Hi, we need a small toy hexacopter for beginners, mostly kids flying with a parent in the living room or on the lawn. They'll hit walls and sofas, land upside down and drop it, so it has to shrug that off. I expect about 100,000 a year. The aircraft alone, without handset and charger, should cost us no more than 9 dollars ex works. No camera, no payload.

It goes in a flat shelf box, so keep it within 210 mm across and 50 mm high, and under 75 g. It must fly six minutes on a charge at about 17 W in hover, and have full-throttle thrust of at least 1.5 times its weight so a beginner can catch a sinking aircraft. It has to work with our existing 2.4 GHz handset and USB charger. The charger takes one 3.7 V lithium cell through a polarised two-pin plug at 2.0 mm pitch. The owner should be able to take the battery out, and replace whatever breaks most often, without tools.

A flat wall that it drifts into from any side must not reach the blades, and neither must a level floor when it lies on its back. It should survive a 1.5 m drop onto a hard floor. Leave at least 10 mm under the belly for short grass, and keep twigs and fingers away from the battery. A beginner must see at a glance which end is the front. It's sold as a toy, so plan for EN 71-1 and EN 62115, and think about what happens when a rotor gets blocked. How it's made and who makes it is up to you.

---

**Six small rotors on one cell**

I work with an aircraft of 65 g, which leaves 10 g under the limit. In hover each rotor lifts 65 / 6 = 10.8 g, or 0.106 N. The energy follows from the brief: 17 W for 0.1 h is 1.7 Wh, or 0.46 Ah at 3.7 V. I take a 0.5 Ah pouch of 25 x 31 x 8 mm and 13.5 g, with its own protection circuit.

Six rotors on a circle stand as far from each other as from the centre. At the full 210 mm, with the same gaps, the motors could sit at 70 mm radius with 62 mm propellers. That would cut the ideal lifting power by about 11 %, but every arm grows by almost 7 mm and the box has no slack left. I choose 63.5 mm and 55 mm propellers, with 8.5 mm between neighbouring discs.

For the drive I weigh three options. Brushless motors need a three-phase bridge each, 36 transistors in all, against six for brushed ones. Geared brushed motors could turn larger propellers, but add six gears, pinions and output shafts. At 9 dollars, direct drive wins: a 7 x 20 mm coreless motor of 3.4 g, with the propeller pressed on its 1 mm shaft.

I estimate hover at 16,000 rpm and 0.7 mN m. The motor gives 0.7 mN m an ampere, stalls at 2.6 A and runs free at 50,000 rpm, so its line falls from 1.8 mN m to zero. A propeller torque that grows with speed squared meets that line near 20,000 rpm and 1.1 mN m. Thrust there is (20 / 16)² = 1.56 times the 65 g. My blade estimate is more hopeful, 1.8 times at 20,500 rpm, but I count on the lower figure. The motor's two sintered bushes carry the rotor.

Neighbouring rotors turn opposite ways, so their torques cancel. One transistor can't reverse a motor, and every motor socket has the same polarity, so I buy three of each direction.

**A body that traps its motors**

A circuit board could be the frame, with motors clipped to its arms. It would have to span 134 mm over the motors instead of the 34 mm that the electronics need, and it would leave the motors' leads bare. I use a six-armed star of two shells with 1 mm walls. Each arm ends in a pod. The motor stands on a ledge there, its lower 2.8 mm pressed between four crush ribs that leave 6.8 mm for the 7 mm can. The ribs resist at most the stall torque of 1.8 mN m, only 0.5 N at the can's surface. A tower on the upper shell steadies the other end in a 7.05 mm bore, and its lid, 0.2 mm above the can, stops the motor from leaving. No motor needs a screw.

A hole under each motor, two slits in the fin below and windows in the deck let air through. They also let in dust; whether the motors' bushes and brushes bear it on a lawn is to be tested.

At 100,000 a year the shells are injection moulded. Thermoforming would be cheaper to tool but can't form the bosses, ribs and motor seats. ABS takes thread-forming screws and glue. Draft is 1.5° on most walls, and the lower shell's parting line steps down around the pods. Twelve 1.4 mm screws from below close the body.

**Keeping the blades off walls and floor**

Guards moulded into the shell would save six pieces, but one crack would cost the owner a shell. I make them separate, in PP, which bends before it breaks. A full ring round each rotor needs about 195 mm of rail; an outer arc needs 82 mm, and mass matters most at the arm ends. The arc's outer face lies 4 mm beyond the blade tips, its inner face 2.7 mm. Its middle climbs to 15 mm above the seam, level with the blades; flat at 8 mm, it would let a blade reach the wall first at a lean of about 30°. Its ends curl up to 25 mm above the seam, while the propeller hubs reach 17.2 mm and the dome 18 mm, so on its back the aircraft rests on the curls with the hubs 7.8 mm off the floor.

The collar pushes over the tower and two barbs on slit tongues snap into it. I estimate 20 to 35 N to pull it off, still to be tested. A fork over the screw boss at the nose stops it turning.

Propellers are PP too. Each direction has one mould, run in white for the front pair and black for the rest, which marks the front without another part. Six lights shine through the dome as well.

**Getting the battery in and out**

A drawer from the side is tempting, but the body is only 4.9 mm high at its edge and the cell is 8 mm thick. So the cell enters from below through a 41.5 mm round opening; its corners reach 19.5 mm from the centre, against a radius of 20.75 mm. A screwed lid would need a tool at every charge, so I use a hinged hatch with a thumb latch.

The hinge pins lie in pockets of a separate belly ring, closed by posts on the lower shell. Closed hinge holes in the shell itself would need side cores. The hatch opens 188° and lies back on the rear arms. Two slotted ABS grilles, with 0.55 mm slots, air the cell and keep twigs out. A die-cut foam pad of 95 mm² at about 10 kPa presses the cell on the hatch with 0.95 N, seven times its weight, and the box leaves 1.3 mm for swelling.

Six TPE feet sit in fins under the pods on a 104 mm circle. They reach 19.8 mm below the seam, the hatch 8.7 mm.

**Wires and electronics**

The FR4 board sits over the battery box on three screws and a locating pin. Each motor has a 30 AWG pair inside its arm, pressed into three forks and ending in a keyed plug. The cell's 22 AWG leads carry up to 6 x 1.6 = 9.6 A; the cell allows 25 x 0.5 = 12.5 A. The shells squeeze the leads from the battery socket to the board by 0.2 mm, so a tug doesn't reach the board's solder. The aerial is a 31 mm wire, a quarter wave at 2.4 GHz. A current shunt in each motor stage lets the controller stop all motors after 0.3 s of a blocked rotor.

**Building and mending it**

Feet go into the lower shell first, then motors with their leads, switch and board, motor plugs and battery socket. The upper shell closes it, followed by its screws, pad, cell and battery plug. The hatch, with its grilles glued in, is laid on and the ring screwed over it. Guards and then propellers go on last. An owner pulls a propeller off by hand, and the guard after it. A motor change means opening the shells.

**Where it stands against the brief**

Span is 190 mm of 210 mm and height 44.8 mm of 50 mm, both met. Belly clearance is 11.1 mm where 10 mm is asked, met. Mass is 67 g for the pieces as drawn and about 1.5 g for the leads and the board's parts, 68.5 g in all, under 75 g: met, to be weighed. At 17 W the cell's 1.85 Wh lasts 6.5 minutes if fully used; hover power and flight time are to be tested. The thrust, also to be tested, is 65 x 1.56 / 68.5 = 1.48 times the weight: missed by a little. It allows 65 x 1.56 / 1.5 = 67.6 g, so at least 1 g has to come out of the shells, and where is still to be worked out.

With the aircraft level, a flat wall stays about 4 mm from the blades; on its back, a level floor stays 7.8 mm from the hubs. Both are met at rest. Leaning toward the wall is worst at 56°, straight out from an arm. Measured from the motor's axis at the seam, the arc then reaches 30.9 cos 56° + 15 sin 56° + 1.2 = 30.9 mm toward the wall, the 1.2 mm being half its own depth, and a blade 27.5 cos 56° + 16 sin 56° = 28.6 mm. The wall stays about 2 mm away, and at a steeper lean the curls lead: met at rest too. A hard hit can bend a guard the 2.7 mm to the blades, so the speed at which it does has to be worked out and tested; if a drift is enough, the rail must be thicker or get a third strut. The 1.5 m drop brings 0.0685 x 9.81 x 1.5 = 1.01 J and is to be tested; I'd watch the arm necks, 5.4 mm wide. The marked front, two white propellers against four black, and tool-free access to the battery, through the hatch, are met by the design. The battery plug has the two poles and 2.0 mm pitch that the charger takes, but its make, pin order and charging current have to be asked of the buyer. The pulls that free a guard and a propeller are to be tested, and the propeller's bore has to be sized to come off by hand yet hold in flight once its PP has crept. With the hatch shut, fingers can't reach the battery through slots of 0.55 mm or the latch's narrow gap: met. Twigs are to be tested, since the latch leaves a gap about 1.6 mm wide at its mouth. The handset link needs the handset's radio protocol, also still to be asked, and is then to be tested.

EN 71-1, EN 62115 and the stop on a blocked rotor are to be tested. The hatch that opens without a tool is my first question to the test house. One push of a thumb frees it, where it must need two separate movements at once, still without a tool: missed. A second catch has to be worked out, with its place between the vents, the cell and the ring. Fingers can still reach the rotors between the guards, and over each arc where it dips to about 10 mm on both sides of its middle: missed too. Each guard must become a full ring at blade height, curls kept, to close those gaps from the side. The other 195 - 82 = 113 mm of rail would add about 0.28 g a guard, 1.7 g in all, which raises the saving that the thrust needs to 68.5 + 1.7 - 67.6 = 2.6 g, and neighbouring rings would stand only 8.5 - 2 x 4 = 0.5 mm apart, so mass and fit have to be worked out. Even then fingers reach the blades from above and below, which the test house must judge too. The battery connector is rated 9 A continuous and 15 A in bursts, so full throttle must stay brief. The controller allows it for 2 s, then eases the motors back to 9 A in all, and frees it again after 1 s at hover. Beyond what 9 A brings, the connector is then heated by (9.6² - 9²) x 2 = 22 A² s, as much as in 0.15 s at 15 A, and a second of hover, at 17 / 3.7 = 4.6 A on average and about 6 A in its pulses, makes up for at least 9² - 6² = 45 A² s. Its temperature is to be tested. At 9 / 6 = 1.5 A a motor, against 1 A in hover, the thrust is only about 1.5 x 65 / 68.5 = 1.42 times the weight, so the catching is done in those 2 s: with 0.48 of the weight to spare, they stop a sink of 0.48 x 9.81 x 2 = 9.4 m/s. The propellers hold by their bore alone, so every mould cavity is gauged.

Cost is not costed, so the 9 dollars aren't shown: pieces, moulds and assembly have to be priced before release. Brushed direct drive, a small board, one mould for both propeller colours, and motors without fasteners serve it.

The second catch, the full rings, the lighter shells and the firmware that limits and stops the motors are not in the model that follows. The catch, the rings and this firmware each hold up its release, because a child could be hurt without them.

design.py (build123d, millimetres) builds the pieces and their assembly, and ends with product, the parts list, where each made piece names the folder of its shop programs. Its other words: bodies: what moves as one, the first standing still; joins: how the copies of a body hold; joints: a tree, each at 0 in the pose drawn; after: joints that move first; holds_by: the pair that keeps a setting, or hand, or load; stops: copies that meet at the end of a range; cables: drawn only; order: each copy with the way it comes from, and how far; show: about six seconds of the product at work; comes_out: pulls right out; limbs: a latch, tab or flap that bends as part of its piece; yearly: how many are made in a year; spec: the ratings, loads, sizes and flows of such a product; drives: what moves each axis; balances: it walks, flies, swims or balances; tolerances: datums, sizes and fits that matter, by piece. Part 1 of 2:

FILE: design.py
"""Toy hexacopter, 190 mm. Pieces are drawn in the aircraft's frame: X forward, Z up in flight, zero on the seam of the shells."""
import math
from functools import cache

from build123d import *


# ---- layout
ARMS = (30, 90, 150, 210, 270, 330)
BAYS = (0, 60, 120, 180, 240, 300)
BLADE_ANGLES = (25, 120, 10, 33, 152, 85)  # each propeller against its arm
MOTOR_R = 63.5
WALL = 1.0
DRAFT = 1.5

# ---- outline of the star at the seam
BAY_R, BAY_RADIUS = 27, 21.6
FLARE_RADIUS, FLARE_ANGLE = 30, 25
CHEEK_RADIUS, NOSE_RADIUS, NOSE_ANGLE, TIP_RADIUS = 17, 10, 44, 1.8
LIP_W, LIP_H, LIP_PLAY, LIP_END_R = 0.45, 0.6, 0.1, 66

# ---- screws: 1.4 mm thread-forming, pan head
SCREW_D, SHORT_SCREW, LONG_SCREW = 1.4, 4, 7  # lengths
HEAD_D, HEAD_H = 2.7, 1.16
PILOT_D, CLEAR_D, COUNTERBORE_D, BOSS_D, SEAT_BOSS_D, TIP_ROOM = 1.1, 1.6, 3.0, 3.2, 4.8, 0.6
ROOT_SCREW_R, ROOT_SEAT_Z, ROOT_JOINT_Z = 32.4, -0.8, 0.2
NOSE_SCREW_R, NOSE_SEAT_Z, NOSE_BOSS_Z = 70.8, -4.1, 4.2
RING_SCREW_R, RING_SCREW_ANGLES, RING_SEAT_Z = 22.3, (30, 150, 270), -5.8

# ---- motor: coreless 7 x 20 with a 1 mm shaft; heights from its rear face
MOTOR_D, MOTOR_L, MOTOR_Z, MOTOR_PLAY = 7, 20, -10.1, 0.2
SHAFT_D, SHAFT_FROM, SHAFT_TO = 1, 1.2, 25.5
CAN_WALL, CAP_FLANGE, CAP_H = 0.3, 0.8, 3.2
TUBE_D, BUSH_D, BUSH_L, BUSH_PLAY = 2.2, 1.7, 1.5, 0.04
MAGNET_D, MAGNET_Z, MAGNET_L = 5.2, 6, 12
COIL_D, COIL_WALL, COIL_Z, COIL_L = 6.1, 0.3, 4.8, 13.7
COMMUTATOR_D, COMMUTATOR_Z, DISC_T = 1.5, 1.6, 1
LEAD_X, LEAD_Y = -1.3, 1.2  # where the leads leave the end cap
WIRE_D, POWER_WIRE_D = 0.6, 1.2  # 30 AWG to the motors, thin-wall 22 AWG from the cell

# ---- upper shell; ribs are rows of (radius, half width, foot, crest)
DECK_H, DECK_EDGE = 3, 1.4
DOME_FOOT, DOME_FLANK, DOME_SHOULDER, FACET_ANGLE = (23.4, 2.2), (17.6, 9.7), (10.6, 14.3), 8  # twelve facets, creased through the pips
CROWN_FOOT, CROWN_RIM, DOME_H = (11.6, 13.3), (11, 14.3), 18
ACCENT = [(9.2, 1, 14.6, 15.9), (10.2, 1.9, 14, 16.3), (12.5, 2.6, 12.4, 15.8), (15.5, 3.3, 10.2, 14.1),
          (18.5, 3.8, 7.2, 11.5), (21, 3.7, 4, 8.8), (22.6, 3.3, 2.4, 6.8), (23.6, 2.2, 2.4, 5.4)]
RIDGE = [(21, 2.9, 2.2, 6.3), (26, 2.7, 2.2, 5.7), (32, 2, 2.2, 5), (38, 1.3, 2.2, 4.3), (43, 1.1, 2.2, 4.1),
         (49, 1.4, 2.2, 4.3), (54, 1.9, 2.2, 4.7), (57, 2.5, 2.2, 4.9), (59.5, 3.4, 2.2, 4.8)]
PIP = [(14.8, 0.5, 11.1, 11.8), (16.5, 1.8, 9.7, 11.7), (18.5, 2.9, 7.2, 10.8), (20.2, 3.1, 4.8, 9.5),
       (21.6, 2.5, 2.8, 7.3), (22.6, 1.2, 2.4, 3.2)]
PIP_HOLE_R, PIP_HOLE_D = 20.4, 1.5
LIGHT_WAY_D, LIGHT_WAY_Z = 1.4, 8.8  # opens each hole toward its LED
SKIRT_FOOT_D, SKIRT_D, SKIRT_Z = 12.4, 11.6, 5
TOWER_D, TOWER_Z, TOWER_BORE, TOWER_HOLE_D = 9.4, 11, 7.05, 4.4
NOTCHES, NOTCH_FROM, NOTCH_TO, NOTCH_W = 6, 2.9, 4.1, 1.5
WINDOW_AT, WINDOW_SIZE, WINDOW_ANGLE = (55.9, 3.3), (4.4, 2.3), 20
LEAD_IN, LAND = 0.3, 2.8  # lead-in of each seat, and the straight length that grips a motor

# ---- lower shell; a pod is rows of (height, nose, five points of one side, back)
PLATE_H, PLATE_EDGE = 1.9, 1.2
POD = [(0, 73.2, (69.1, 4.7), (62.3, 7.4), (56, 6.3), (50, 3.5), (44, 1.9), 38.5),
       (-1.8, 73.7, (69.35, 5), (62.3, 7.8), (56, 6.45), (50.2, 3.5), (44.4, 1.7), 40.5),
       (-3.5, 73.7, (69.35, 5.1), (62.3, 8), (56, 6.5), (51, 3.8), (47, 1.8), 45.2),
       (-6, 72.3, (68.5, 4.8), (62, 7.7), (56, 6.3), (51.5, 3.8), (48.7, 1.9), 47.6),
       (-9, 69.7, (66.7, 4.2), (61.3, 6.9), (56, 5.9), (52, 3.8), (49.4, 1.9), 48.4),
       (-12, 66, (63.8, 3.3), (59.5, 5.4), (55.3, 4.9), (52, 3.4), (49.8, 1.8), 48.9),
       (-14.3, 62.4, (60.7, 2.6), (57.4, 4.2), (54.3, 4), (51.8, 3), (49.9, 1.7), 49.2),
       (-16.3, 58.4, (57.3, 1.9), (55.2, 3.1), (53.1, 3.1), (51.3, 2.5), (50, 1.5), 49.4),
       (-18, 54.3, (53.8, 1.3), (52.9, 2.1), (51.9, 2.3), (50.8, 2), (50, 1.2), 49.6)]
POD_ROOM = [(-0.5, 71, (68, 3.5), (62.3, 5.95), (56, 4.85), (50, 2.45), (45.5, 1.1), 43),
            (-1.8, 70.9, (67.9, 3.45), (62.3, 5.9), (56, 4.8), (50.4, 2.45), (46.7, 1), 45),
            (-3.5, 70.7, (67.7, 3.45), (62.2, 5.85), (56, 4.75), (51.3, 2.6), (48.1, 1), 46.9),
            (-6, 70, (67.2, 3.4), (62, 5.75), (56.1, 4.7), (52, 2.7), (49.5, 1.1), 48.7),
            (-9, 68, (65.7, 3.1), (61.2, 5.4), (56.2, 4.5), (52.4, 2.6), (50.2, 1.1), 49.4),
            (-12, 64.2, (62.7, 2.2), (59.2, 4.1), (55.4, 3.7), (52.4, 2.3), (50.6, 1.1), 49.9),
            (-13.5, 61.8, (60.5, 1.8), (57.8, 3.3), (54.7, 3.1), (52.3, 2.1), (50.7, 1), 50.1),
            (-14.8, 59.3, (58.3, 1.4), (56.3, 2.5), (54, 2.5), (52.1, 1.9), (50.8, 0.95), 50.25),
            (-15.9, 56.9, (56.2, 1), (55, 1.8), (53.3, 2), (51.9, 1.7), (50.9, 0.9), 50.4)]
POD_NOSE_ANGLES = (56, 55, 57, 66, 80, 88, 90, 90, 90)
POD_CREASE_Z, FIN_Z = POD[2][0], POD[-1][0]
POD_HOLE_D = 4.6
SLIT_TIP, SLIT_END, SLIT_TIP_D, SLIT_END_D = (54.6, 2.4), (60, 4.3), 0.8, 2
SLIT_Z, SLIT_TOP_Z, SLIT_DRAFT = -13, -8, 2.2  # the slits have these sizes at SLIT_Z
RIB_T, RIB_FROM_R, SEAT_D = 0.9, 57.5, 6.8  # four crush ribs keep the motor from turning
FORKS, FORK_GAP, FORK_W = (26.5, 37.8, 42), 1.15, 3.6  # radius of each fork that grips a motor's two leads on the arm's floor
FOOT_R, FOOT_D, FOOT_H = 52, 4.4, 1.8
STEM_D, STEM_L, STEM_HOLE_D, STEM_BARB_D, STEM_BARB_L = 2.1, 2.1, 2, 2.6, 1.2

# ---- cell, its box and its plug
CELL_W, CELL_L, CELL_T, CELL_CORNER = 25, 31, 8, 1  # 802530 pouch with its protection board
CELL_PLAY, CELL_END_PLAY, SWELL_ROOM, CEILING_EDGE = 0.6, 0.7, 1.3, 0.8  # a side at the box's mouth, and over the cell
PAD_D, PAD_T, PAD_SQUEEZE, PAD_PLAY = 11, 3, 0.9, 0.4  # soft open-cell foam, about 10 kPa at 30 %
SOCKET_W, SOCKET_L, SOCKET_T = 5.4, 6.5, 3.2  # 2.0 mm two-pin battery socket
PLUG_L, PLUG_NOSE, PLUG_WALL, PLUG_PITCH, PLUG_PIN_D, CONTACT_GRIP = 6, 4, 0.5, 2, 1, 0.04  # and its plug
JAW_L, JAW_H, JAW_GRIP, JAW_PLAY, SHIELD_H, SILL_H = 3, 2.4, 0.1, 0.15, 3.4, 0.7  # the clip in which the socket is parked
LEAD_SLOT_AT, LEAD_SLOT_SIZE = (-3, 19.2), (6.4, 3.6)  # the socket passes through it
GRIP_AT, GRIP_W, GRIP_SQUEEZE = (2, 19.2, 0.8), 2.6, 0.2  # the shells clamp the power lead between a saddle and a rib

# ---- belly ring and hatch
RING_FOOT_R, RING_SHOULDER, RING_CROWN_R, RING_Z = 25.6, (24.7, -4.8), 21.6, -6.7
HATCH_R, HATCH_GAP = 20.5, 0.25
HATCH_Z = RING_Z + WALL
HATCH_FACE = [(HATCH_R, RING_Z), (17.8, RING_Z), (16.6, -8.3), (12.4, -8.4), (11.8, -8.7), (10.9, -8.7), (9.8, -7.7), (0, -7.7)]
LUG_ANGLES, LUG_W, LUG_FROM_R, LUG_Z, RING_LUG_R, RING_LUG_Z = (60, 120, 240, 300), 6.5, 16.5, -7.7, 22.2, -7.1
VENT_Y, VENT_SIZE = 10.3, (13, 10.2)
SLOTS, SLOT_PITCH, SLOT_W, SLOT_SKEW = 8, 1.5, 0.55, 8  # the grille in each vent
GRILLE_T, GRILLE_RIM, GRILLE_RIM_T, GRILLE_PLAY = 1.3, 0.7, 0.95, 0.1
HINGE_X, KNUCKLE_D, KNUCKLE_W, EAR_D, EAR_W = -22, 3.2, 4, 3.4, 2.5
PIN_D, PIN_L, HINGE_PLAY, KNUCKLE_PLAY, HATCH_OPEN = 1.4, 1.6, 0.25, 0.5, 188  # the open hatch lies on the rear arms
RELIEF_W, RELIEF_Z, NECK_RELIEF_Z = 13, -4, -3.3  # room for the open hatch in the ring's flank
BED_Y, BED_T = 4.5, 0.9  # two ribs from the hinge to the latch, on which the cell lies
LATCH_X, LATCH_W, LATCH_T, LATCH_GAP, LATCH_ROOT_Z = 14.9, 6, 1.5, 1.4, 2.3
LATCH_SLOT_W, GUSSET_Z, GUSSET_FROM, GUSSET_TO = 7.6, -2.6, 13.4, 19.6  # gussets tie the latch's fixed leg to ribs and rim
THUMB_Z, THUMB_LIP_L, THUMB_LIP_W = -7.8, 2.6, 7.4
BARB, BARB_W, BARB_PLAY, BARB_RAMP, LATCH_BEND = 0.7, 3, 0.25, 17, 7.5
STOP_AT, STOP_D, OVERTRAVEL = (17.5, 7.4), 2.2, 0.45  # the hatch presses in past flush, so that the bent barb clears the ring

# ---- board and switch
BOARD_D, BOARD_T, BOARD_Z = 34, 1, 7.2
BOARD_HOLES = [(-4, 13.9), (-10, -10.4), (10, -10.4)]  # uneven, so that it fits one way only
PILOT_AT, PILOT_PIN_D, PILOT_PIN_Z, PILOT_HOLE_D = (-2.1, 2.4), 1.7, 8.8, 2  # locates the board
HEADER_R, HEADER_W, HEADER_H, HEADER_BACK, HEADER_FRONT = 8, 4.25, 3.5, 1.05, 4.45  # motor socket, PicoBlade 53048-0210, from its pins
HEADER_PITCH, HEADER_PIN_D, HEADER_PIN_L, HEADER_HOLE_D, HEADER_WALL = 1.25, 0.35, 2.3, 0.5, 0.55
MOTOR_PLUG_NOSE, MOTOR_PLUG_L, MOTOR_PLUG_T = 2.75, 1.2, 3.2  # PicoBlade 51021-0200
LED_R = 15.1  # a side-view LED behind each pip
CELL_PADS, SWITCH_PADS, AERIAL_PAD = [(4.1, 14.2), (10.2, 10.6)], [(-14.8, -3.4), (-14.8, 3.4)], (14.4, -4.2)
SWITCH_X, SWITCH_SIZE, SWITCH_PIN, SWITCH_PITCH, SWITCH_PLAY = -19.5, (3.5, 8.5, 3.7), 2, 2.5, 0.15  # SS12D00G7, lying on its side
POCKET_H, KEEPER_X, KEEPER_Y = 2.4, -20.3, 3.4
LEVER_L, LEVER_W, LEVER_H, SWITCH_TRAVEL = 7, 1.5, 1.5, 2

# ---- guard; the rail is rows of (across, radius, height, thickness, depth)
COLLAR_D, COLLAR_TOP, GUARD_Z = 11.4, 9.8, 8
COLLAR_GRIP, COLLAR_LAND = 0.02, 2.5
CLIP, CLIP_W, CLIP_Z, CLIP_RAMP_ON, CLIP_RAMP_OFF = 0.4, 1.6, 6.2, 22, 25  # two barbs in the collar
TONGUE_W, TONGUE_SLIT, TONGUE_ROOT_Z = 2.2, 0.7, 8.8  # each on a tongue between two slits
CLIP_SLOT_W, CLIP_SLOT_Z = 2.2, 7.25  # their slots in the tower
RAIL = [(0, 94.4, 15, 1.3, 2.7), (7, 93.8, 13.4, 1.3, 2.7), (13, 92.1, 10.4, 1.3, 2.6), (19, 89.2, 10.2, 1.3, 2.4),  # level with the blades in the middle
        (24, 85.8, 13.5, 1.3, 2), (27.4, 83.3, 17.6, 1.2, 1.6), (29.2, 81.9, 21.2, 1.2, 1.3), (30.1, 81.2, 24.1, 1.1, 1.1)]
BEAD_D = 1.8
STRUT_ROOT, STRUT_W, STRUT_H, STRUT_FLARE = (66.9, 3.8), 1.2, 2, 2.6
KEY_PLAY, HOOD_R, HOOD_W, HOOD_CORNER, HOOD_BROW_Z, HOOD_TOP = 0.15, 71.4, 5.8, 1.8, 5.2, 9.2

# ---- propeller
HUB_D, HUB_NECK_D, HUB_Z, HUB_SHOULDER_Z, HUB_TOP, BLADE_Z = 4, 3, 11.5, 13.4, 17.2, 15.2
HUB_BORE, HUB_BORE_TOLERANCE, HUB_BORE_L = 0.95, 0.03, 3.9  # pressed on the 1 mm shaft
BLADE = [(1, 3.2, 32), (3, 3.9, 31), (6, 5.3, 28), (10, 6.6, 23), (14, 7.3, 19), (18, 7.5, 15.5), (22, 7.1, 13),
         (25, 6.3, 11.5), (27.4, 5, 10.5)]
BLADE_T, BLADE_EDGE, CAMBER = 0.85, 0.6, 0.04  # edges thick enough for the melt to fill

# ---- worked out
FLOOR_Z = WALL - PLATE_H
LID_Z = MOTOR_Z + MOTOR_L + MOTOR_PLAY
OPENING_R = HATCH_R + HATCH_GAP
CEILING_Z = HATCH_Z + CELL_T + SWELL_ROOM
PAD_SEAT_Z = HATCH_Z + CELL_T + PAD_T - PAD_SQUEEZE
BOX_X = CELL_W / 2 + CELL_PLAY + WALL
SOCKET_X, SOCKET_Z = -BOX_X - SOCKET_W / 2, -PLATE_H - SOCKET_T / 2
BOARD_TOP = BOARD_Z + BOARD_T
HEADER_Z = BOARD_TOP + HEADER_H / 2
LEVER_Z = FLOOR_Z + SWITCH_SIZE[2] / 2
SPRING_X = LATCH_X + LATCH_T + LATCH_GAP
HEIGHT = RAIL[-1][2] + BEAD_D / 2
UP = (Align.CENTER, Align.CENTER, Align.MIN)
DOWN = (Align.CENTER, Align.CENTER, Align.MAX)


def turned(angles):
    return Locations(*[Rot(0, 0, a) for a in angles])


def peg(x, y, d, z0, z1, draft=DRAFT):
    """A round boss or core pin, d across at z1 and wider by its draft at its root z0."""
    root = d + 2 * abs(z1 - z0) * math.tan(math.radians(draft))
    with BuildPart() as part:
        with BuildSketch(Plane.XZ):
            Polygon((0, z0), (root / 2, z0), (d / 2, z1), (0, z1), align=None)
        revolve(axis=Axis.Z)
    return Pos(x, y) * part.part


def block(x, y, length, width, z0, z1, draft=DRAFT):
    """A rib or a blade of steel, length by width at z1 and wider by its draft at its root z0."""
    more = 2 * abs(z1 - z0) * math.tan(math.radians(draft))
    with BuildPart() as part:
        for z, grow in ((z0, more), (z1, 0)):
            with BuildSketch(Plane((x, y, z))):
                Rectangle(length + grow, width + grow)
        loft(ruled=True)
    return part.part


@cache
def star(inset):
    """The outline of both shells at the seam, moved in by inset."""
    centre = BAY_R + BAY_RADIUS
    neck = (centre * math.cos(math.radians(30)), centre / 2 - BAY_RADIUS - inset)
    with BuildLine() as arm:
        flare = JernArc(neck, (1, 0), FLARE_RADIUS + inset, FLARE_ANGLE)
        cheek = JernArc(flare @ 1, flare % 1, CHEEK_RADIUS - inset, -FLARE_ANGLE)
        nose = JernArc(cheek @ 1, cheek % 1, NOSE_RADIUS - inset, -NOSE_ANGLE)
        drop = (nose @ 1).Y - (TIP_RADIUS - inset) * math.cos(math.radians(NOSE_ANGLE))
        side = PolarLine(nose @ 1, drop / math.sin(math.radians(NOSE_ANGLE)), -NOSE_ANGLE)
        mirror(about=Plane.XZ)
        JernArc(side @ 1, side % 1, TIP_RADIUS - inset, 2 * NOSE_ANGLE - 180)
        JernArc(neck, (-1, 0), BAY_RADIUS + inset, -120)
    return Face(Wire([edge.rotate(Axis.Z, a) for a in ARMS for edge in arm.edges()]))


def slab(height, edge, inset):
    """The star from the seam to height, with draft and a rounded edge."""
    way = math.copysign(1, height)
    with BuildPart() as part:
        extrude(star(inset), abs(height) - inset, dir=(0, 0, way))
        draft(part.faces().filter_by(Plane.XY, reverse=True), Plane.XY, way * DRAFT)
        fillet(part.faces().sort_by(Axis.Z)[-1 if way > 0 else 0].edges(), edge - inset)
    return part.part


def rib(rows, inset):
    """A rounded rib along X; with inset, the hollow under its wide part."""
    rows = [row for row in rows if row[1] > 1.6 or not inset]
    with BuildPart() as part:
        for before, (x, half, foot, crest), after in zip([rows[0], *rows], rows, [*rows[1:], rows[-1]]):
            slope = (after[3] - before[3]) / (after[0] - before[0])
            sink = inset * math.hypot(1, slope)
            with BuildSketch(Plane((x, 0, foot - sink - inset / 2), x_dir=(0, 1, 0), z_dir=(1, 0, 0))):
                Ellipse(half - inset, crest - foot + inset / 2)
                split(bisect_by=Plane.XZ, keep=Keep.BOTTOM)
        loft()
    return part.part


def dome(inset):
    """The faceted flank with the round crown on it; with inset, the room under them."""
    def sunk(point, slope):
        return point[0] - inset * math.sin(math.radians(slope)), point[1] - inset * math.cos(math.radians(slope))

    with BuildSketch(Plane.XZ) as section:
        with BuildLine():
            flank = ThreePointArc(sunk(DOME_FOOT, 60), sunk(DOME_FLANK, 44), sunk(DOME_SHOULDER, 30))
            Polyline(flank @ 1, (0, (flank @ 1).Y), (0, WALL), ((flank @ 0).X, WALL), flank @ 0)
        make_face()
        mirror(about=Plane.YZ)
    with BuildPart() as part:
        Cylinder(BAY_R, DOME_H, align=UP)
        for angle in (bay + side * FACET_ANGLE for bay in BAYS[:3] for side in (1, -1)):
            extrude(section.sketch.rotate(Axis.Z, angle), BAY_R, both=True, mode=Mode.INTERSECT)
        with BuildSketch(Plane.XZ):
            with BuildLine():
                top, rim, foot = (0, DOME_H - inset), sunk(CROWN_RIM, 30), sunk(CROWN_FOOT, 30)
                TangentArc(top, rim, tangent=(1, 0))
                Polyline(rim, foot, (0, foot[1]), top)
            make_face()
        revolve(axis=Axis.Z)
    return part.part


@cache
def upper_body(inset):
    """The upper shell's outside as one solid; with inset, the room in it."""
    lid = TOWER_Z - inset / WALL * (TOWER_Z - LID_Z)
    tower_r = TOWER_D / 2 - inset / WALL * (TOWER_D - TOWER_BORE) / 2
    if inset:
        barrel = [(tower_r + inset / 2, SKIRT_Z - inset), (tower_r + 0.07, SKIRT_Z), (tower_r, lid)]
    else:
        barrel = [(tower_r + 0.1, SKIRT_Z), (tower_r, COLLAR_TOP - COLLAR_LAND), (tower_r, COLLAR_TOP), (tower_r - 0.1, lid - LEAD_IN), (tower_r - 0.1 - LEAD_IN, lid)]
    profile = [(0, WALL), (SKIRT_FOOT_D / 2 - 1.2 * inset, WALL), (SKIRT_D / 2 - 1.2 * inset, SKIRT_Z - inset), *barrel, (0, lid)]
    with BuildPart() as tower:
        with BuildSketch(Plane.XZ):
            Polygon(*profile, align=None)
        revolve(axis=Axis.Z)
    with BuildPart() as part:
        add(slab(DECK_H, DECK_EDGE, inset))
        add(dome(inset))
        with turned(ARMS):
            add(rib(RIDGE[:3] if inset else RIDGE, inset))
            add(rib(ACCENT[:-1] if inset else ACCENT, inset))
            add(Pos(MOTOR_R, 0) * tower.part)
        with turned(BAYS):
            add(rib(PIP, inset))
    return part.part


def lip(inset, height, end):
    """The band between inset and the inside of the wall, on which the shells overlap."""
    with BuildPart() as part:
        with BuildSketch():
            add(star(inset))
            add(star(WALL + (0.2 if inset < WALL - LIP_W else 0)), mode=Mode.SUBTRACT)
            Circle(end, mode=Mode.INTERSECT)
        extrude(amount=height)
    return part.part


def clip_slots():
    """The two slots of a tower in which the guard's barbs catch; the collar hides them."""
    with BuildPart() as part:
        add(peg(MOTOR_R, 0, TOWER_D + 0.06, WALL, CLIP_SLOT_Z, 2 * DRAFT))
        add(block(MOTOR_R, 0, CLIP_SLOT_W, 2 * SKIRT_D, 0, CLIP_SLOT_Z + WALL), mode=Mode.INTERSECT)
    return part.part


def light_way():
    """An arch in the inside of a pip, from its LED to its hole."""
    with BuildPart() as part:
        with BuildSketch(Plane.YZ.offset(PIP_HOLE_R)):
            with Locations((0, LIGHT_WAY_Z)):
                Circle(LIGHT_WAY_D / 2)
                Rectangle(LIGHT_WAY_D, 2 * WALL, align=(Align.CENTER, Align.MAX))
        extrude(amount=BOARD_D / 2 - PIP_HOLE_R)
    return part.part


@cache
def make_upper_shell():
    with BuildPart() as room:
        add(upper_body(WALL))
        with turned(ARMS):
            add(peg(ROOT_SCREW_R, 0, BOSS_D, SKIRT_Z, ROOT_JOINT_Z), mode=Mode.SUBTRACT)
            add(block(NOSE_SCREW_R, 0, BOSS_D, 4 * BOSS_D, SKIRT_Z, 0), mode=Mode.SUBTRACT)
        for side in (1, -1):  # two ribs keep the switch in its pocket
            add(block(KEEPER_X - 2, side * KEEPER_Y, 4, RIB_T, TOWER_Z, FLOOR_Z + SWITCH_SIZE[2] + SWITCH_PLAY), mode=Mode.SUBTRACT)
        x, y, z = GRIP_AT  # the rib that clamps the power lead
        add(block(x, y + WALL, RIB_T, GRIP_W + 2.6, DOME_H, z + (POWER_WIRE_D - GRIP_SQUEEZE) / 2, 0.6), mode=Mode.SUBTRACT)
    with BuildPart() as part:
        add(upper_body(0))
        with BuildSketch(Plane.XY.offset(WALL)):  # the nose boss, which also keys the guard
            with turned(ARMS):
                SlotCenterPoint((NOSE_SCREW_R - BOSS_D / 2, 0), (NOSE_SCREW_R, 0), BOSS_D)
        extrude(amount=NOSE_BOSS_Z - WALL, taper=2 * DRAFT)
        add(room.part, mode=Mode.SUBTRACT)
        add(lip(WALL - LIP_W - LIP_PLAY, LIP_H + LIP_PLAY, LIP_END_R + LEAD_IN), mode=Mode.SUBTRACT)
        with BuildSketch(Plane.XY.offset(TOWER_Z)):  # shaft hole and vent notches of each tower
            with turned(ARMS), Locations((MOTOR_R, 0)):
                Circle(TOWER_HOLE_D / 2)
                with PolarLocations(0, NOTCHES):
                    Polygon((NOTCH_FROM, 0), (NOTCH_TO, -NOTCH_W / 2), (NOTCH_TO, NOTCH_W / 2), align=None)
        extrude(amount=LID_Z - TOWER_Z, taper=2 * DRAFT, mode=Mode.SUBTRACT)
        with BuildSketch(Plane.XY.offset(WALL)):  # windows beside the towers
            with turned(ARMS):
                for side in (1, -1):
                    with Locations((WINDOW_AT[0], side * WINDOW_AT[1])):
                        SlotOverall(*WINDOW_SIZE, rotation=side * WINDOW_ANGLE)
        extrude(amount=SKIRT_Z, mode=Mode.SUBTRACT)
        with turned(BAYS), Locations((PIP_HOLE_R, 0, DECK_H)):  # light holes
            Cylinder(PIP_HOLE_D / 2, DOME_H, align=UP, mode=Mode.SUBTRACT)
        with turned(BAYS):
            add(light_way(), mode=Mode.SUBTRACT)
        with turned(ARMS):
            add(clip_slots(), mode=Mode.SUBTRACT)
            for r, tip in ((ROOT_SCREW_R, ROOT_SEAT_Z + SHORT_SCREW), (NOSE_SCREW_R, NOSE_SEAT_Z + LONG_SCREW)):
                add(peg(r, 0, PILOT_D - 0.04, 0, tip + TIP_ROOM, 0.6), mode=Mode.SUBTRACT)
        add(lever_notch(), mode=Mode.SUBTRACT)
    return part.part


def lever_notch():
    return block(-BAY_R, 0, 3 * WALL, LEVER_W + SWITCH_TRAVEL + 4 * SWITCH_PLAY, 0, LEVER_Z + LEVER_H / 2 + 0.2)


@cache
def pod(depth):
    """A motor pod with its fin: the outside at depth 0, the room in it at depth 1."""
    with BuildPart() as part:
        for outer, inner, angle in zip(POD, POD_ROOM, POD_NOSE_ANGLES):
            outer, inner = ([Vector(row[1], 0, row[0]), *(Vector(*p, row[0]) for p in row[2:7]), Vector(row[7], 0, row[0])] for row in (outer, inner))
            side = [a + (b - a) * depth for a, b in zip(outer, inner)]
            ring = [(p.X, p.Y) for p in side] + [(p.X, -p.Y) for p in side[-2::-1]]
            lean = Vector(-1, 0).rotate(Axis.Z, -angle) * (side[1] - side[0]).length
            with BuildSketch(Plane.XY.offset(side[0].Z)):
                make_face(Edge.make_spline(ring, [lean, Vector(-lean.X, lean.Y)], parameters=list(range(len(ring))), scale=False))
        loft()
    return part.part


def cell_box(grow):
    """The inside of the battery box with the pad's pocket, grown by that much."""
    with BuildPart() as part:
        with BuildSketch(Plane.XY.offset(-PLATE_H)):
            RectangleRounded(CELL_W + 2 * (CELL_PLAY + grow), CELL_L + 2 * (CELL_END_PLAY + grow), CELL_CORNER + 0.3 + grow)
        extrude(amount=PLATE_H + CEILING_Z + grow, taper=DRAFT)
        fillet(part.faces().sort_by(Axis.Z)[-1].edges(), CEILING_EDGE + grow)
        add(peg(0, 0, PAD_D + 2 * (PAD_PLAY + grow), CEILING_Z, PAD_SEAT_Z + grow, 10))
    return part.part


def fork(r):
    """Two prongs across an arm's floor, between which the motor's leads are pressed."""
    with BuildPart() as part:
        add(block(r, 0, RIB_T, FORK_W, FLOOR_Z, LIP_H))
        add(block(r, 0, 2 * RIB_T, FORK_GAP, LIP_H, FLOOR_Z, 1), mode=Mode.SUBTRACT)
        with BuildSketch(Plane.YZ.offset(r)):
            Polygon((0, LIP_H - LEAD_IN - FORK_GAP / 2), (FORK_GAP / 2 + LEAD_IN, LIP_H), (-FORK_GAP / 2 - LEAD_IN, LIP_H), align=None)
        extrude(amount=RIB_T, both=True, mode=Mode.SUBTRACT)
    return part.part


def jaw():
    """The springy jaw of the socket's clip: clear of the socket at its root, it leans in and grips with its tip."""
    more = 2 * JAW_H * math.tan(math.radians(0.6))
    with BuildPart() as part:
        for grip, z, grow in ((-JAW_PLAY, -PLATE_H, more), (JAW_GRIP, -PLATE_H - JAW_H, 0)):
            with BuildSketch(Plane((SOCKET_X - SOCKET_W / 2 - RIB_T / 2 + grip, JAW_L / 2 + 0.5, z))):
                Rectangle(RIB_T, JAW_L + grow)
        loft(ruled=True)
    return part.part


@cache
def make_lower_shell():
    rib_top = -LIP_PLAY
    with BuildPart() as room:
        add(slab(-PLATE_H, PLATE_EDGE, WALL))
        with turned(ARMS):
            add(pod(1))
            add(block(MOTOR_R, 0, RIB_T, 4 * MOTOR_D, FIN_Z, rib_top, 0.6), mode=Mode.SUBTRACT)
            add(block((RIB_FROM_R + NOSE_SCREW_R) / 2, 0, NOSE_SCREW_R - RIB_FROM_R, RIB_T, FIN_Z, rib_top, 0.6), mode=Mode.SUBTRACT)
            add(peg(NOSE_SCREW_R, 0, SEAT_BOSS_D, FIN_Z, 0), mode=Mode.SUBTRACT)
    with BuildPart() as part:
        add(slab(-PLATE_H, PLATE_EDGE, 0))
        with turned(ARMS):
            add(pod(0))
        add(room.part, mode=Mode.SUBTRACT)
        add(lip(WALL - LIP_W, LIP_H, LIP_END_R))
        for r in FORKS:
            with turned(ARMS):
                add(fork(r))
        add(lever_notch(), mode=Mode.SUBTRACT)

        # motor seats, vents and sockets for the feet
        with BuildSketch(Plane.XZ):
            Polygon((0, FIN_Z), (POD_HOLE_D / 2 + 0.1, FIN_Z), (POD_HOLE_D / 2, MOTOR_Z), (SEAT_D / 2, MOTOR_Z),
                    (SEAT_D / 2, MOTOR_Z + LAND), (MOTOR_D / 2 + 0.03, MOTOR_Z + LAND + LEAD_IN), (MOTOR_D / 2 + 0.12, -2 * LEAD_IN),
                    (MOTOR_D / 2 + LEAD_IN, 0), (0, 0), align=None)
        seat = revolve(axis=Axis.Z, mode=Mode.PRIVATE)
        with turned(ARMS), Locations((MOTOR_R, 0)):
            add(seat, mode=Mode.SUBTRACT)
        with turned(ARMS):
            add(slits(), mode=Mode.SUBTRACT)
            with Locations((FOOT_R, 0, FIN_Z)):
                Cylinder(STEM_HOLE_D / 2, 2 * STEM_L, align=UP, mode=Mode.SUBTRACT)

        # battery box with the board's posts and pin
        add(cell_box(WALL))
        for x, y in BOARD_HOLES:
            add(peg(x, y, BOSS_D, CEILING_Z, BOARD_Z))
        add(peg(*PILOT_AT, PILOT_PIN_D, CEILING_Z, PILOT_PIN_Z))
        add(cell_box(0), mode=Mode.SUBTRACT)
        for x, y in BOARD_HOLES:
            add(peg(x, y, PILOT_D - 0.04, BOARD_Z, CEILING_Z, 0.6), mode=Mode.SUBTRACT)

        # switch pocket, the socket's clip, the power lead's saddle, hinge posts and hatch stops
        long, wide, _ = SWITCH_SIZE
        for side in (1, -1):
            add(block(SWITCH_X, side * (wide / 2 + SWITCH_PLAY + RIB_T / 2), long + 2 * SWITCH_PLAY + RIB_T, RIB_T, FLOOR_Z, FLOOR_Z + POCKET_H, 0.6))
            for end in (1, -1):
                add(block(SWITCH_X + end * (long / 2 + SWITCH_PLAY + RIB_T / 2), side * wide / 2, RIB_T, 1.6 * RIB_T, FLOOR_Z, FLOOR_Z + POCKET_H, 0.6))
            add(block(HINGE_X, side * (KNUCKLE_W / 2 + PIN_L / 2 + 0.1), PIN_D - 0.2, PIN_L - 0.4, -PLATE_H, HATCH_Z + (PIN_D + HINGE_PLAY) / 2))
            add(peg(STOP_AT[0], side * STOP_AT[1], STOP_D, -PLATE_H, HATCH_Z + OVERTRAVEL))
        add(block(SOCKET_X, SOCKET_L + RIB_T / 2 + LIP_PLAY, SOCKET_W - 2 * WALL, RIB_T, -PLATE_H, -PLATE_H - SILL_H))
        add(jaw())
        add(block(RIB_T / 2 + 0.03 - BOX_X, 0, RIB_T, SOCKET_L + PLUG_L, -PLATE_H, -PLATE_H - SHIELD_H, 0.6))  # the other jaw keeps the plug off the cell
        x, y, z = GRIP_AT
        add(block(x, y - 0.3, RIB_T, GRIP_W + 2.4, FLOOR_Z, z + POWER_WIRE_D / 3, 0.6))
        add(block(x, y, 2 * RIB_T, GRIP_W, z + POWER_WIRE_D, z - (POWER_WIRE_D - GRIP_SQUEEZE) / 2), mode=Mode.SUBTRACT)
        with BuildSketch(Plane.XY.offset(-PLATE_H)):  # ways for the latch and the power lead
            with Locations((BOX_X + 0.1, 0)):
                RectangleRounded(OPENING_R - BOX_X, LATCH_SLOT_W, 0.5, align=(Align.MIN, Align.CENTER))
            with Locations(LEAD_SLOT_AT):
                RectangleRounded(*LEAD_SLOT_SIZE, 0.5)
        extrude(amount=WALL, mode=Mode.SUBTRACT)

        # screw bosses
        with turned(ARMS):
            add(peg(ROOT_SCREW_R, 0, SEAT_BOSS_D, FLOOR_Z, ROOT_JOINT_Z))
            for r, seat_z in ((ROOT_SCREW_R, ROOT_SEAT_Z), (NOSE_SCREW_R, NOSE_SEAT_Z)):
                add(peg(r, 0, COUNTERBORE_D, seat_z - 6, seat_z, 1), mode=Mode.SUBTRACT)
                add(peg(r, 0, CLEAR_D, WALL, seat_z, 0.6), mode=Mode.SUBTRACT)
        with turned(RING_SCREW_ANGLES):
            add(peg(RING_SCREW_R, 0, BOSS_D, -PLATE_H, RING_SEAT_Z + WALL))
            add(peg(RING_SCREW_R, 0, PILOT_D - 0.04, RING_SEAT_Z + WALL, FLOOR_Z, 0.6), mode=Mode.SUBTRACT)
    return part.part


@cache
def slits():
    """The two teardrop vents of a fin, as the steel that forms them."""
    tip, end = Vector(SLIT_TIP), Vector(SLIT_END)
    across = (end - tip).normalized().rotate(Axis.Z, 90)
    with BuildPart() as part:
        for z in (FIN_Z - WALL, SLIT_TOP_Z):
            at_tip, at_end = (across * (d / 2 + (SLIT_Z - z) * math.tan(math.radians(SLIT_DRAFT))) for d in (SLIT_TIP_D, SLIT_END_D))
            with BuildSketch(Plane.XY.offset(z)):
                with BuildLine():
                    outer = SagittaArc(tip + at_tip, end + at_end, 0.3)
                    TangentArc(outer @ 1, end - at_end, tangent=outer % 1)
                    inner = Line(end - at_end, tip - at_tip)
                    TangentArc(inner @ 1, outer @ 0, tangent=inner % 1)
                make_face()
        loft(ruled=True)
        mirror(about=Plane.XZ)
    return part.part


def ring_body(inset):
    """The belly ring as a full bowl; with inset, the room in it."""
    with BuildPart() as part:
        with BuildSketch(Plane.XZ):
            with BuildLine():
                shoulder = (RING_SHOULDER[0] - 0.85 * inset, RING_SHOULDER[1] + 0.5 * inset)
                Spline((RING_FOOT_R - inset, -PLATE_H), shoulder, (RING_CROWN_R, RING_Z + inset), tangents=((-0.1, -1), (-1, 0)))
                Polyline((RING_CROWN_R, RING_Z + inset), (0, RING_Z + inset), (0, -PLATE_H), (RING_FOOT_R - inset, -PLATE_H))
            make_face()
        revolve(axis=Axis.Z)
    return part.part


def hinge_barrel(d, width, z):
    """A barrel on the hinge line, run on square to height z."""
    with BuildPart() as part:
        with BuildSketch(Plane.XZ):
            with Locations((HINGE_X, HATCH_Z)):
                Circle(d / 2)
                Rectangle(d, z - HATCH_Z, align=(Align.CENTER, Align.MIN))
        extrude(amount=width / 2, both=True)
    return part.part


def hatch_relief(grow):
    """What the open hatch and its neck need of the ring's flank, grown by that much."""
    x = HINGE_X - KNUCKLE_D / 2 - 2
    with BuildPart() as part:
        add(block(x - 0.15, 0, 4 + 2 * grow, RELIEF_W + 2 * grow, THUMB_Z, RELIEF_Z + grow, 3))
        add(block(x - 0.15, 0, 3.6 + 2 * grow, KNUCKLE_W + 3 * HINGE_PLAY + 2 * grow, RELIEF_Z - WALL, NECK_RELIEF_Z + grow, 3))
    return part.part


@cache
def make_belly_ring():
    post_z = RING_SEAT_Z + WALL
    with BuildPart() as room:
        add(ring_body(WALL))
        add(hinge_barrel(EAR_D, KNUCKLE_W + 2 * EAR_W, HATCH_Z + 1.4), mode=Mode.SUBTRACT)
        add(block(HINGE_X - 3.1, 0, 4, RELIEF_W + 2 * WALL, RING_Z, NECK_RELIEF_Z + 0.8), mode=Mode.SUBTRACT)
        with turned(RING_SCREW_ANGLES):
            add(peg(RING_SCREW_R, 0, BOSS_D + 2 * WALL, RING_Z, post_z + WALL), mode=Mode.SUBTRACT)
    with BuildPart() as part:
        add(ring_body(0))
        add(hinge_barrel(EAR_D, KNUCKLE_W + 2 * EAR_W, HATCH_Z + WALL))
        with turned(LUG_ANGLES):
            add(block((HATCH_R + RING_LUG_R) / 2 - 0.5, 0, RING_LUG_R - HATCH_R + 1, LUG_W - 0.6, RING_Z + 0.6, RING_LUG_Z, 25))
        with BuildSketch(Plane.XY.offset(HATCH_Z)):  # the lip that the thumb pushes off from
            with Locations((HATCH_R, 0)):
                Ellipse(THUMB_LIP_L + 0.5, THUMB_LIP_W / 2 + 0.5)
        with BuildSketch(Plane.XY.offset(THUMB_Z + 0.3)):
            with Locations((HATCH_R, 0)):
                Ellipse(THUMB_LIP_L - 0.4, THUMB_LIP_W / 2 - 0.3)
        loft()
        with turned(RING_SCREW_ANGLES):
            add(peg(RING_SCREW_R, 0, BOSS_D + 2 * WALL, -PLATE_H, RING_SEAT_Z, 3))
            add(peg(RING_SCREW_R, 0, SEAT_BOSS_D - 0.8, THUMB_Z, RING_SEAT_Z, 10), mode=Mode.SUBTRACT)
        add(room.part, mode=Mode.SUBTRACT)
        with turned(RING_SCREW_ANGLES):
            add(peg(RING_SCREW_R, 0, BOSS_D + 0.3, -PLATE_H, post_z, 3), mode=Mode.SUBTRACT)
            with Locations((RING_SCREW_R, 0, post_z)):
                Cylinder(CLEAR_D / 2, 2 * WALL, align=DOWN, mode=Mode.SUBTRACT)
        Cylinder(OPENING_R, 10, align=DOWN, mode=Mode.SUBTRACT)
        add(hinge_barrel(PIN_D + HINGE_PLAY, KNUCKLE_W + 2 * PIN_L + HINGE_PLAY, -PLATE_H), mode=Mode.SUBTRACT)
        with Locations((HINGE_X + WALL, 0, -PLATE_H)):  # notch for the knuckle
            Box(KNUCKLE_D + 2 * WALL + 2 * KNUCKLE_PLAY, KNUCKLE_W + HINGE_PLAY, 8, align=DOWN, mode=Mode.SUBTRACT)
        add(hatch_relief(0), mode=Mode.SUBTRACT)
    return part.part


def latch_sides():
    """Side views of the hairpin latch: its outline, from the hatch's skin over the bow to the spring leg's foot, and the gap between its legs."""
    skin_z, back, gap_z = HATCH_FACE[2][1] + WALL / 2, SPRING_X + LATCH_T, THUMB_Z - WALL
    lean = (LATCH_ROOT_Z - gap_z) * math.tan(math.radians(0.6))
    with BuildSketch(Plane.XZ) as outline:
        with BuildLine():
            Polyline((LATCH_X, LATCH_ROOT_Z), (LATCH_X - lean, skin_z + 1.5), (LATCH_X - lean - 1.5, skin_z), (SPRING_X - LATCH_GAP / 2, skin_z),
                     (SPRING_X - LATCH_GAP / 2, RING_Z), (HATCH_R - 0.3, RING_Z), (HATCH_R - 0.3, HATCH_Z), (back + lean, HATCH_Z + WALL), (back, LATCH_ROOT_Z))
            SagittaArc((LATCH_X, LATCH_ROOT_Z), (back, LATCH_ROOT_Z), LATCH_GAP / 2 + LATCH_T)
        make_face()
    with BuildSketch(Plane.XZ) as gap:
        with BuildLine():
            bow = SagittaArc((SPRING_X - LATCH_GAP, LATCH_ROOT_Z), (SPRING_X, LATCH_ROOT_Z), LATCH_GAP / 2)
            Polyline(bow @ 1, (SPRING_X + lean, gap_z), (SPRING_X - LATCH_GAP - lean, gap_z), bow @ 0)
        make_face()
    return outline.sketch, gap.sketch


def latch_blank(length):
    """The latch's width over that length; its sides lean 3 degrees, since the mould shuts on itself between the legs."""
    return block(SPRING_X - LATCH_GAP / 2, 0, length, LATCH_W - 0.7, THUMB_Z - WALL, LATCH_ROOT_Z + 3, 3)


def bed_rib(side):
    """A rib from the hinge side to the latch, where it rises into a gusset."""
    with BuildPart() as part:
        with BuildSketch(Plane.XZ):
            Polygon((-GUSSET_TO, THUMB_Z - WALL), (GUSSET_TO, THUMB_Z - WALL), (GUSSET_TO, HATCH_Z), (LATCH_X + LATCH_T, GUSSET_Z),
                    (LATCH_X - 0.3, GUSSET_Z), (GUSSET_FROM, HATCH_Z), (-GUSSET_TO, HATCH_Z), align=None)
        extrude(amount=2 * BED_Y, both=True)
        add(block(0, side * BED_Y, 2 * HATCH_R, BED_T, THUMB_Z - WALL, GUSSET_Z, 0.6), mode=Mode.INTERSECT)
    return part.part


def oval(grow):
    """The outline of a vent, grown by that much."""
    return Ellipse(VENT_SIZE[0] / 2 + grow, VENT_SIZE[1] / 2 + grow)


def hatch_body(inset):
    """The hatch as a full stepped disc; with inset, the hollow behind its platform."""
    face = [(r - 0.4 * inset * (r > 15), z + inset) for r, z in HATCH_FACE[bool(inset):]]
    with BuildPart() as part:
        with BuildSketch(Plane.XZ):
            Polygon(*face, (0, HATCH_Z + inset), (face[0][0], HATCH_Z + inset), align=None)
        revolve(axis=Axis.Z)
    return part.part


@cache
def make_hatch():
    vents, seat_z = Locations((0, VENT_Y), (0, -VENT_Y)), HATCH_Z - GRILLE_RIM_T
    with BuildPart() as room:
        add(hatch_body(WALL))
        for side in (1, -1):
            add(bed_rib(side), mode=Mode.SUBTRACT)
        with BuildSketch(Plane.XY.offset(seat_z)), vents:
            oval(RIB_T)
        extrude(amount=-3 * WALL, mode=Mode.SUBTRACT)
    with BuildPart() as part:
        add(hatch_body(0))
        with turned(LUG_ANGLES):
            add(block((LUG_FROM_R + HATCH_R) / 2 - 0.5, 0, HATCH_R - LUG_FROM_R - 0.4, LUG_W - 0.8, RING_Z + 0.1, LUG_Z, 20))
        add(room.part, mode=Mode.SUBTRACT)

        # knuckle and pins
        with Locations((HINGE_X, 0, HATCH_Z)):
            Box(EAR_D + 2 * KNUCKLE_PLAY, 2 * HATCH_R, 8, mode=Mode.SUBTRACT)
            Cylinder(PIN_D / 2, KNUCKLE_W + 2 * PIN_L, rotation=(90, 0, 0))
        with BuildSketch(Plane.XZ):
            with BuildLine():
                round_ = CenterArc((HINGE_X, HATCH_Z), KNUCKLE_D / 2, 0, 270)
                Polyline(round_ @ 1, (-LUG_FROM_R - 0.4, HATCH_Z - KNUCKLE_D / 2), (-LUG_FROM_R - 1.6, HATCH_Z), round_ @ 0)
            make_face()
        extrude(amount=KNUCKLE_W / 2, both=True)

        # latch: its fixed leg stands on the skin between two gussets, its spring leg free in a notch of the rim
        outline, gap = latch_sides()
        with Locations((SPRING_X - LATCH_GAP / 2, 0, HATCH_Z)):
            Box(HATCH_R, LATCH_SLOT_W, 8, align=(Align.MIN, Align.CENTER, Align.CENTER), mode=Mode.SUBTRACT)
        for side in (1, -1):
            add(split(bed_rib(side), Plane.XY.offset(HATCH_Z), mode=Mode.PRIVATE))
        with BuildPart():
            add(latch_blank(10))
            add(block(LATCH_X + LATCH_T - 2.1, 0, 4, 2 * BED_Y, THUMB_Z - WALL, GUSSET_Z, 0.6))
            extrude(outline, LATCH_W, both=True, mode=Mode.INTERSECT)
        extrude(gap, LATCH_SLOT_W / 2, both=True, mode=Mode.SUBTRACT)
        with BuildSketch(Plane.XZ):
            catch_z, tip, root = HATCH_Z + BARB_PLAY, OPENING_R + BARB, SPRING_X + LATCH_T + 0.5
            ramp_z = catch_z + 0.3 + (tip - root) / math.tan(math.radians(BARB_RAMP))
            Polygon((root - WALL, HATCH_Z), (HATCH_R - 0.3, HATCH_Z), (HATCH_R - 0.3, catch_z), (tip, catch_z), (tip, catch_z + 0.3),
                    (root, ramp_z), (root - WALL, ramp_z + WALL), align=None)
        extrude(amount=BARB_W / 2, both=True)
        with BuildSketch(Plane.XY.offset(RING_Z)):  # thumb pad: the hatch's half of the split oval
            with Locations((HATCH_R - 0.3, 0)):
                Ellipse(HATCH_R - SPRING_X - 0.5, LATCH_W / 2 - 0.1)
                Rectangle(LATCH_W, LATCH_W, align=(Align.MAX, Align.CENTER), mode=Mode.INTERSECT)
        extrude(amount=THUMB_Z - RING_Z)

        # two oval vents, each with a seat for its grille
        for grow, depth in ((0, 5), (GRILLE_RIM + GRILLE_PLAY, GRILLE_RIM_T)):
            with BuildSketch(Plane.XY.offset(HATCH_Z)), vents:
                oval(grow)
            extrude(amount=-depth, mode=Mode.SUBTRACT)
    return part.part


def make_grille():
    """The slatted insert of a vent, which keeps twigs and fingers off the cell; its back lies at z = 0."""
    with BuildPart() as part:
        for grow, thick in ((GRILLE_RIM, GRILLE_RIM_T), (-GRILLE_PLAY, GRILLE_T)):
            with BuildSketch():
                oval(grow)
            extrude(amount=-thick)
        with BuildSketch():
            with Locations(Rot(0, 0, SLOT_SKEW)), GridLocations(SLOT_PITCH, 0, SLOTS, 1):
                Rectangle(SLOT_W, 2 * VENT_SIZE[1])
            with BuildSketch(mode=Mode.INTERSECT):
                oval(-0.4)
        extrude(amount=-GRILLE_T, mode=Mode.SUBTRACT)
    return part.part


def rail_planes():
    """The guard's rail from tip to tip: a plane square to it at each row, with the row."""
    rows = [(-y, *rest) for y, *rest in RAIL[:0:-1]] + RAIL
    points = [Vector(r - MOTOR_R, y, z) for y, r, z, _, _ in rows]
    ways = [(b - p).normalized() + (p - a).normalized() if a != p != b else b - a for a, p, b in zip([points[0], *points], points, [*points[1:], points[-1]])]
    return [(Plane(p, x_dir=way.cross(Vector(0, 0, 1)), z_dir=way), row) for p, way, row in zip(points, ways, rows)]


def tongue_slits(grow):
    """The four slits that free the collar's two tongues, grown by that much."""
    with BuildPart() as part:
        with Locations(*[(x * (TONGUE_W + TONGUE_SLIT) / 2, y * (TOWER_D + WALL / 2) / 2) for x in (1, -1) for y in (1, -1)]):
            add(block(0, 0, TONGUE_SLIT - 0.1 + 2 * grow, 1.8, SKIRT_Z - WALL, TONGUE_ROOT_Z + grow, 0.8 + 22 * grow))
    return part.part

@cache
def make_guard():
    bore, lean = (TOWER_D - COLLAR_GRIP) / 2, math.tan(math.radians(DRAFT))
    with BuildPart() as part:
        with BuildSketch(Plane.XZ):
            Polygon((0, SKIRT_Z), (COLLAR_D / 2 - (GUARD_Z - SKIRT_Z) * lean, SKIRT_Z), (COLLAR_D / 2, GUARD_Z),
                    (COLLAR_D / 2 - (COLLAR_TOP - GUARD_Z) * lean, COLLAR_TOP), (0, COLLAR_TOP), align=None)
        revolve(axis=Axis.Z)
        for plane, (_, _, _, thick, deep) in rail_planes():
            with BuildSketch(plane):
                Ellipse(thick / 2, deep / 2)
        loft()
        with Locations(*[(RAIL[-1][1] - MOTOR_R, side * RAIL[-1][0], RAIL[-1][2]) for side in (1, -1)]):
            Sphere(BEAD_D / 2)
        for side in (1, -1):
            root = Vector(STRUT_ROOT[0] - MOTOR_R, side * STRUT_ROOT[1], GUARD_Z)
            way = Vector(RAIL[2][1] - MOTOR_R, side * RAIL[2][0], RAIL[2][2] - 0.2) - root
            plane = Plane(root, x_dir=way.cross(Vector(0, 0, 1)), z_dir=way)
            for at, wide, high in ((0, 1.6 * STRUT_W, 1.3 * STRUT_H), (5, STRUT_W, STRUT_H), (way.length - 2, STRUT_W, STRUT_H), (way.length - 0.1, STRUT_FLARE, 0.9 * STRUT_H)):
                with BuildSketch(plane.offset(at)):
                    Ellipse(wide / 2, high / 2)
            loft(ruled=True)
        # the hood forks over the nose boss, so that the guard can't turn
        for z, end, wide in ((DECK_H + KEY_PLAY, HOOD_R - MOTOR_R, HOOD_W), (HOOD_BROW_Z, HOOD_R - MOTOR_R - 0.1, HOOD_W - 0.1), (HOOD_TOP, COLLAR_D / 2 - 0.1, HOOD_W - 1)):
            with BuildSketch(Plane.XY.offset(z)):
                RectangleRounded(end, wide, HOOD_CORNER, align=(Align.MIN, Align.CENTER))
        loft(ruled=True)
        add(block(NOSE_SCREW_R - MOTOR_R, 0, 2 * BOSS_D, BOSS_D, DECK_H, NOSE_BOSS_Z + KEY_PLAY, 3), mode=Mode.SUBTRACT)
        add(peg(0, 0, SKIRT_D + 2 * KEY_PLAY, DECK_H, SKIRT_Z, 6), mode=Mode.SUBTRACT)
        with BuildSketch(Plane.XZ):
            Polygon((0, SKIRT_Z), (bore + LEAD_IN, SKIRT_Z), (bore + 0.15, COLLAR_TOP - COLLAR_LAND - LEAD_IN),
                    (bore, COLLAR_TOP - COLLAR_LAND), (bore, TOWER_Z), (0, TOWER_Z), align=None)
        revolve(axis=Axis.Z, mode=Mode.SUBTRACT)
        add(tongue_slits(0), mode=Mode.SUBTRACT)
        with BuildSketch(Plane.YZ):
            crest, root = bore - CLIP, bore + 0.4
            on, off = (math.tan(math.radians(ramp)) for ramp in (CLIP_RAMP_ON, CLIP_RAMP_OFF))
            Polygon((crest, CLIP_Z + 0.1), (crest, CLIP_Z), (crest + (CLIP_Z - SKIRT_Z) * on, SKIRT_Z), (root, SKIRT_Z),
                    (root, CLIP_Z + 0.1 + (root - crest) / off), align=None)
            mirror(about=Plane.YZ)
        extrude(amount=CLIP_W / 2, both=True)
    return part.part


def blade_line(chord, angle, hand, share):
    """A point of the blade's camber line; share runs from -1 at one edge to 1 at the other."""
    y = share * chord / 2
    return y, BLADE_Z + hand * y * math.tan(math.radians(angle)) + CAMBER * chord * (1 - share ** 2)


def propeller(hand):
    """hand 1 lifts when it turns anticlockwise seen from above, -1 clockwise."""
    with BuildPart() as blade:
        for r, chord, angle in BLADE:
            line = [Vector(blade_line(chord, angle, hand, share)) for share in (-1, 0, 1)]
            top, under = ([p + (0, way * t / 2) for p, t in zip(line, (BLADE_EDGE, BLADE_T, BLADE_EDGE))] for way in (1, -1))
            with BuildSketch(Plane.YZ.offset(r)):
                with BuildLine():
                    Spline(top)
                    Line(top[2], under[2])
                    Spline(under[::-1])
                    Line(under[0], top[0])
                make_face()
        loft()
    with BuildPart() as part:
        with BuildSketch(Plane.XZ) as hub:
            Polygon((0, HUB_Z), (HUB_NECK_D / 2, HUB_Z), (HUB_NECK_D / 2 + 0.05, HUB_SHOULDER_Z - 0.4), (HUB_D / 2 - 0.04, HUB_SHOULDER_Z),
                    (HUB_D / 2, BLADE_Z), (HUB_D / 2 - 0.06, HUB_TOP), (0, HUB_TOP), align=None)
            fillet(hub.vertices().group_by(Axis.Y)[-1].sort_by(Axis.X)[-1], 0.8)
        revolve(axis=Axis.Z)
        with PolarLocations(0, 2):
            add(blade.part)
        with Locations((0, 0, HUB_Z)):
            Cylinder(HUB_BORE / 2, HUB_BORE_L, align=UP, mode=Mode.SUBTRACT)
            Cone(HUB_BORE / 2 + LEAD_IN, HUB_BORE / 2, LEAD_IN, align=UP, mode=Mode.SUBTRACT)
    return part.part


@cache
def make_propeller_ccw():
    return propeller(1)


@cache
def make_propeller_cw():
    return propeller(-1)


def make_foot():
    with BuildPart() as part:
        add(peg(0, 0, FOOT_D - 0.1, 0, -FOOT_H))
        fillet(part.edges().sort_by(Axis.Z)[0], 0.4)
        with BuildSketch(Plane.XZ):  # the stem's barb opens out behind the floor of the fin
            Polygon((0, 0), (STEM_D / 2, 0), (STEM_D / 2, STEM_L), (STEM_BARB_D / 2, STEM_L), (STEM_BARB_D / 2, STEM_L + LEAD_IN),
                    (STEM_HOLE_D / 2 - LEAD_IN, STEM_L + STEM_BARB_L), (0, STEM_L + STEM_BARB_L), align=None)
        revolve(axis=Axis.Z)
    return part.part


def make_cell_pad():
    with BuildPart() as part:
        with BuildSketch():
            Circle(PAD_D / 2)
        extrude(amount=PAD_T)
    return part.part


def make_flight_board():
    with BuildPart() as part:
        with BuildSketch():
            Circle(BOARD_D / 2)
            with Locations(PILOT_AT):
                Circle(PILOT_HOLE_D / 2, mode=Mode.SUBTRACT)
            with turned(ARMS), Locations((HEADER_R, 0)), GridLocations(0, HEADER_PITCH, 1, 2):
                Circle(HEADER_HOLE_D / 2, mode=Mode.SUBTRACT)
            with Locations(*BOARD_HOLES):
                Circle(CLEAR_D / 2, mode=Mode.SUBTRACT)
        extrude(amount=BOARD_T)
    return part.part


# ---- bought parts
def tube(d, bore, z, length):
    with BuildPart() as part:
        with BuildSketch(Plane.XY.offset(z)):
            Circle(d / 2)
            Circle(bore / 2, mode=Mode.SUBTRACT)
        extrude(amount=length)
    return part.part


def make_motor_can():
    with BuildPart() as part:
        with Locations((0, 0, MOTOR_L)):
            Cylinder(MOTOR_D / 2, MOTOR_L - CAP_FLANGE, align=DOWN)
        chamfer(part.faces().sort_by(Axis.Z)[-1].edges(), LEAD_IN)
        Cylinder(MOTOR_D / 2 - CAN_WALL, MOTOR_L - 2 * CAN_WALL, align=UP, mode=Mode.SUBTRACT)
        add(tube(TUBE_D, BUSH_D, MAGNET_Z, MOTOR_L - MAGNET_Z))
        Cylinder(BUSH_D / 2, MOTOR_L, align=UP, mode=Mode.SUBTRACT)
    return part.part


def make_motor_magnet():
    return tube(MAGNET_D, TUBE_D, MAGNET_Z, MAGNET_L)


def make_motor_bush():
    return tube(BUSH_D, SHAFT_D + BUSH_PLAY, 0, BUSH_L)


def make_motor_end_cap():
    with BuildPart() as part:
        Cylinder(MOTOR_D / 2, CAP_FLANGE, align=UP)
        chamfer(part.faces().sort_by(Axis.Z)[0].edges(), LEAD_IN)
        add(tube(MOTOR_D - 2 * CAN_WALL, MAGNET_D, CAP_FLANGE, CAP_H - CAP_FLANGE))
        with Locations(*[(0, side * (COMMUTATOR_D / 2 + 0.13), COMMUTATOR_Z + 0.8) for side in (1, -1)]):  # the two brushes
            Box(MAGNET_D, 0.2, 0.8)
    return part.part


def make_motor_shaft():
    with BuildPart() as part:
        with Locations((0, 0, SHAFT_FROM)):
            Cylinder(SHAFT_D / 2, SHAFT_TO - SHAFT_FROM, align=UP)
        chamfer(part.faces().sort_by(Axis.Z)[-1].edges(), 0.1)
        with Locations((0, 0, COMMUTATOR_Z)):
            Cylinder(COMMUTATOR_D / 2, MAGNET_Z - COMMUTATOR_Z - 0.1, align=UP)
        with Locations((0, 0, COIL_Z)):
            Cylinder(COIL_D / 2, DISC_T, align=DOWN)
    return part.part


def make_motor_winding():
    return tube(COIL_D, COIL_D - 2 * COIL_WALL, COIL_Z, COIL_L)


def make_cell():
    with BuildPart() as part:
        with BuildSketch():
            RectangleRounded(CELL_W, CELL_L, CELL_CORNER)
        extrude(amount=CELL_T)
        fillet(part.edges().filter_by(Plane.XY), 0.5)
    return part.part


def plug_nose(wide, thick, length):
    """The part of a plug that enters its socket, along Y; two cut corners polarise it."""
    with BuildPart() as part:
        with BuildSketch(Plane.XZ) as sketch:
            Rectangle(wide, thick)
            chamfer(sketch.vertices().group_by(Axis.Y)[0], 0.6)
        extrude(amount=-length)
    return part.part


def make_socket():
    with BuildPart() as part:
        Box(SOCKET_W, SOCKET_L, SOCKET_T, align=(Align.CENTER, Align.MIN, Align.CENTER))
        chamfer(part.edges().filter_by(Axis.Y), LEAD_IN)
        add(plug_nose(SOCKET_W - 2 * PLUG_WALL, SOCKET_T - 2 * PLUG_WALL, PLUG_NOSE), mode=Mode.SUBTRACT)
        with GridLocations(PLUG_PITCH, 0, 2, 1), Locations((0, PLUG_NOSE / 2 + 0.5)):
            Cylinder(PLUG_PIN_D / 2, PLUG_NOSE - 1, rotation=(90, 0, 0))
    return part.part
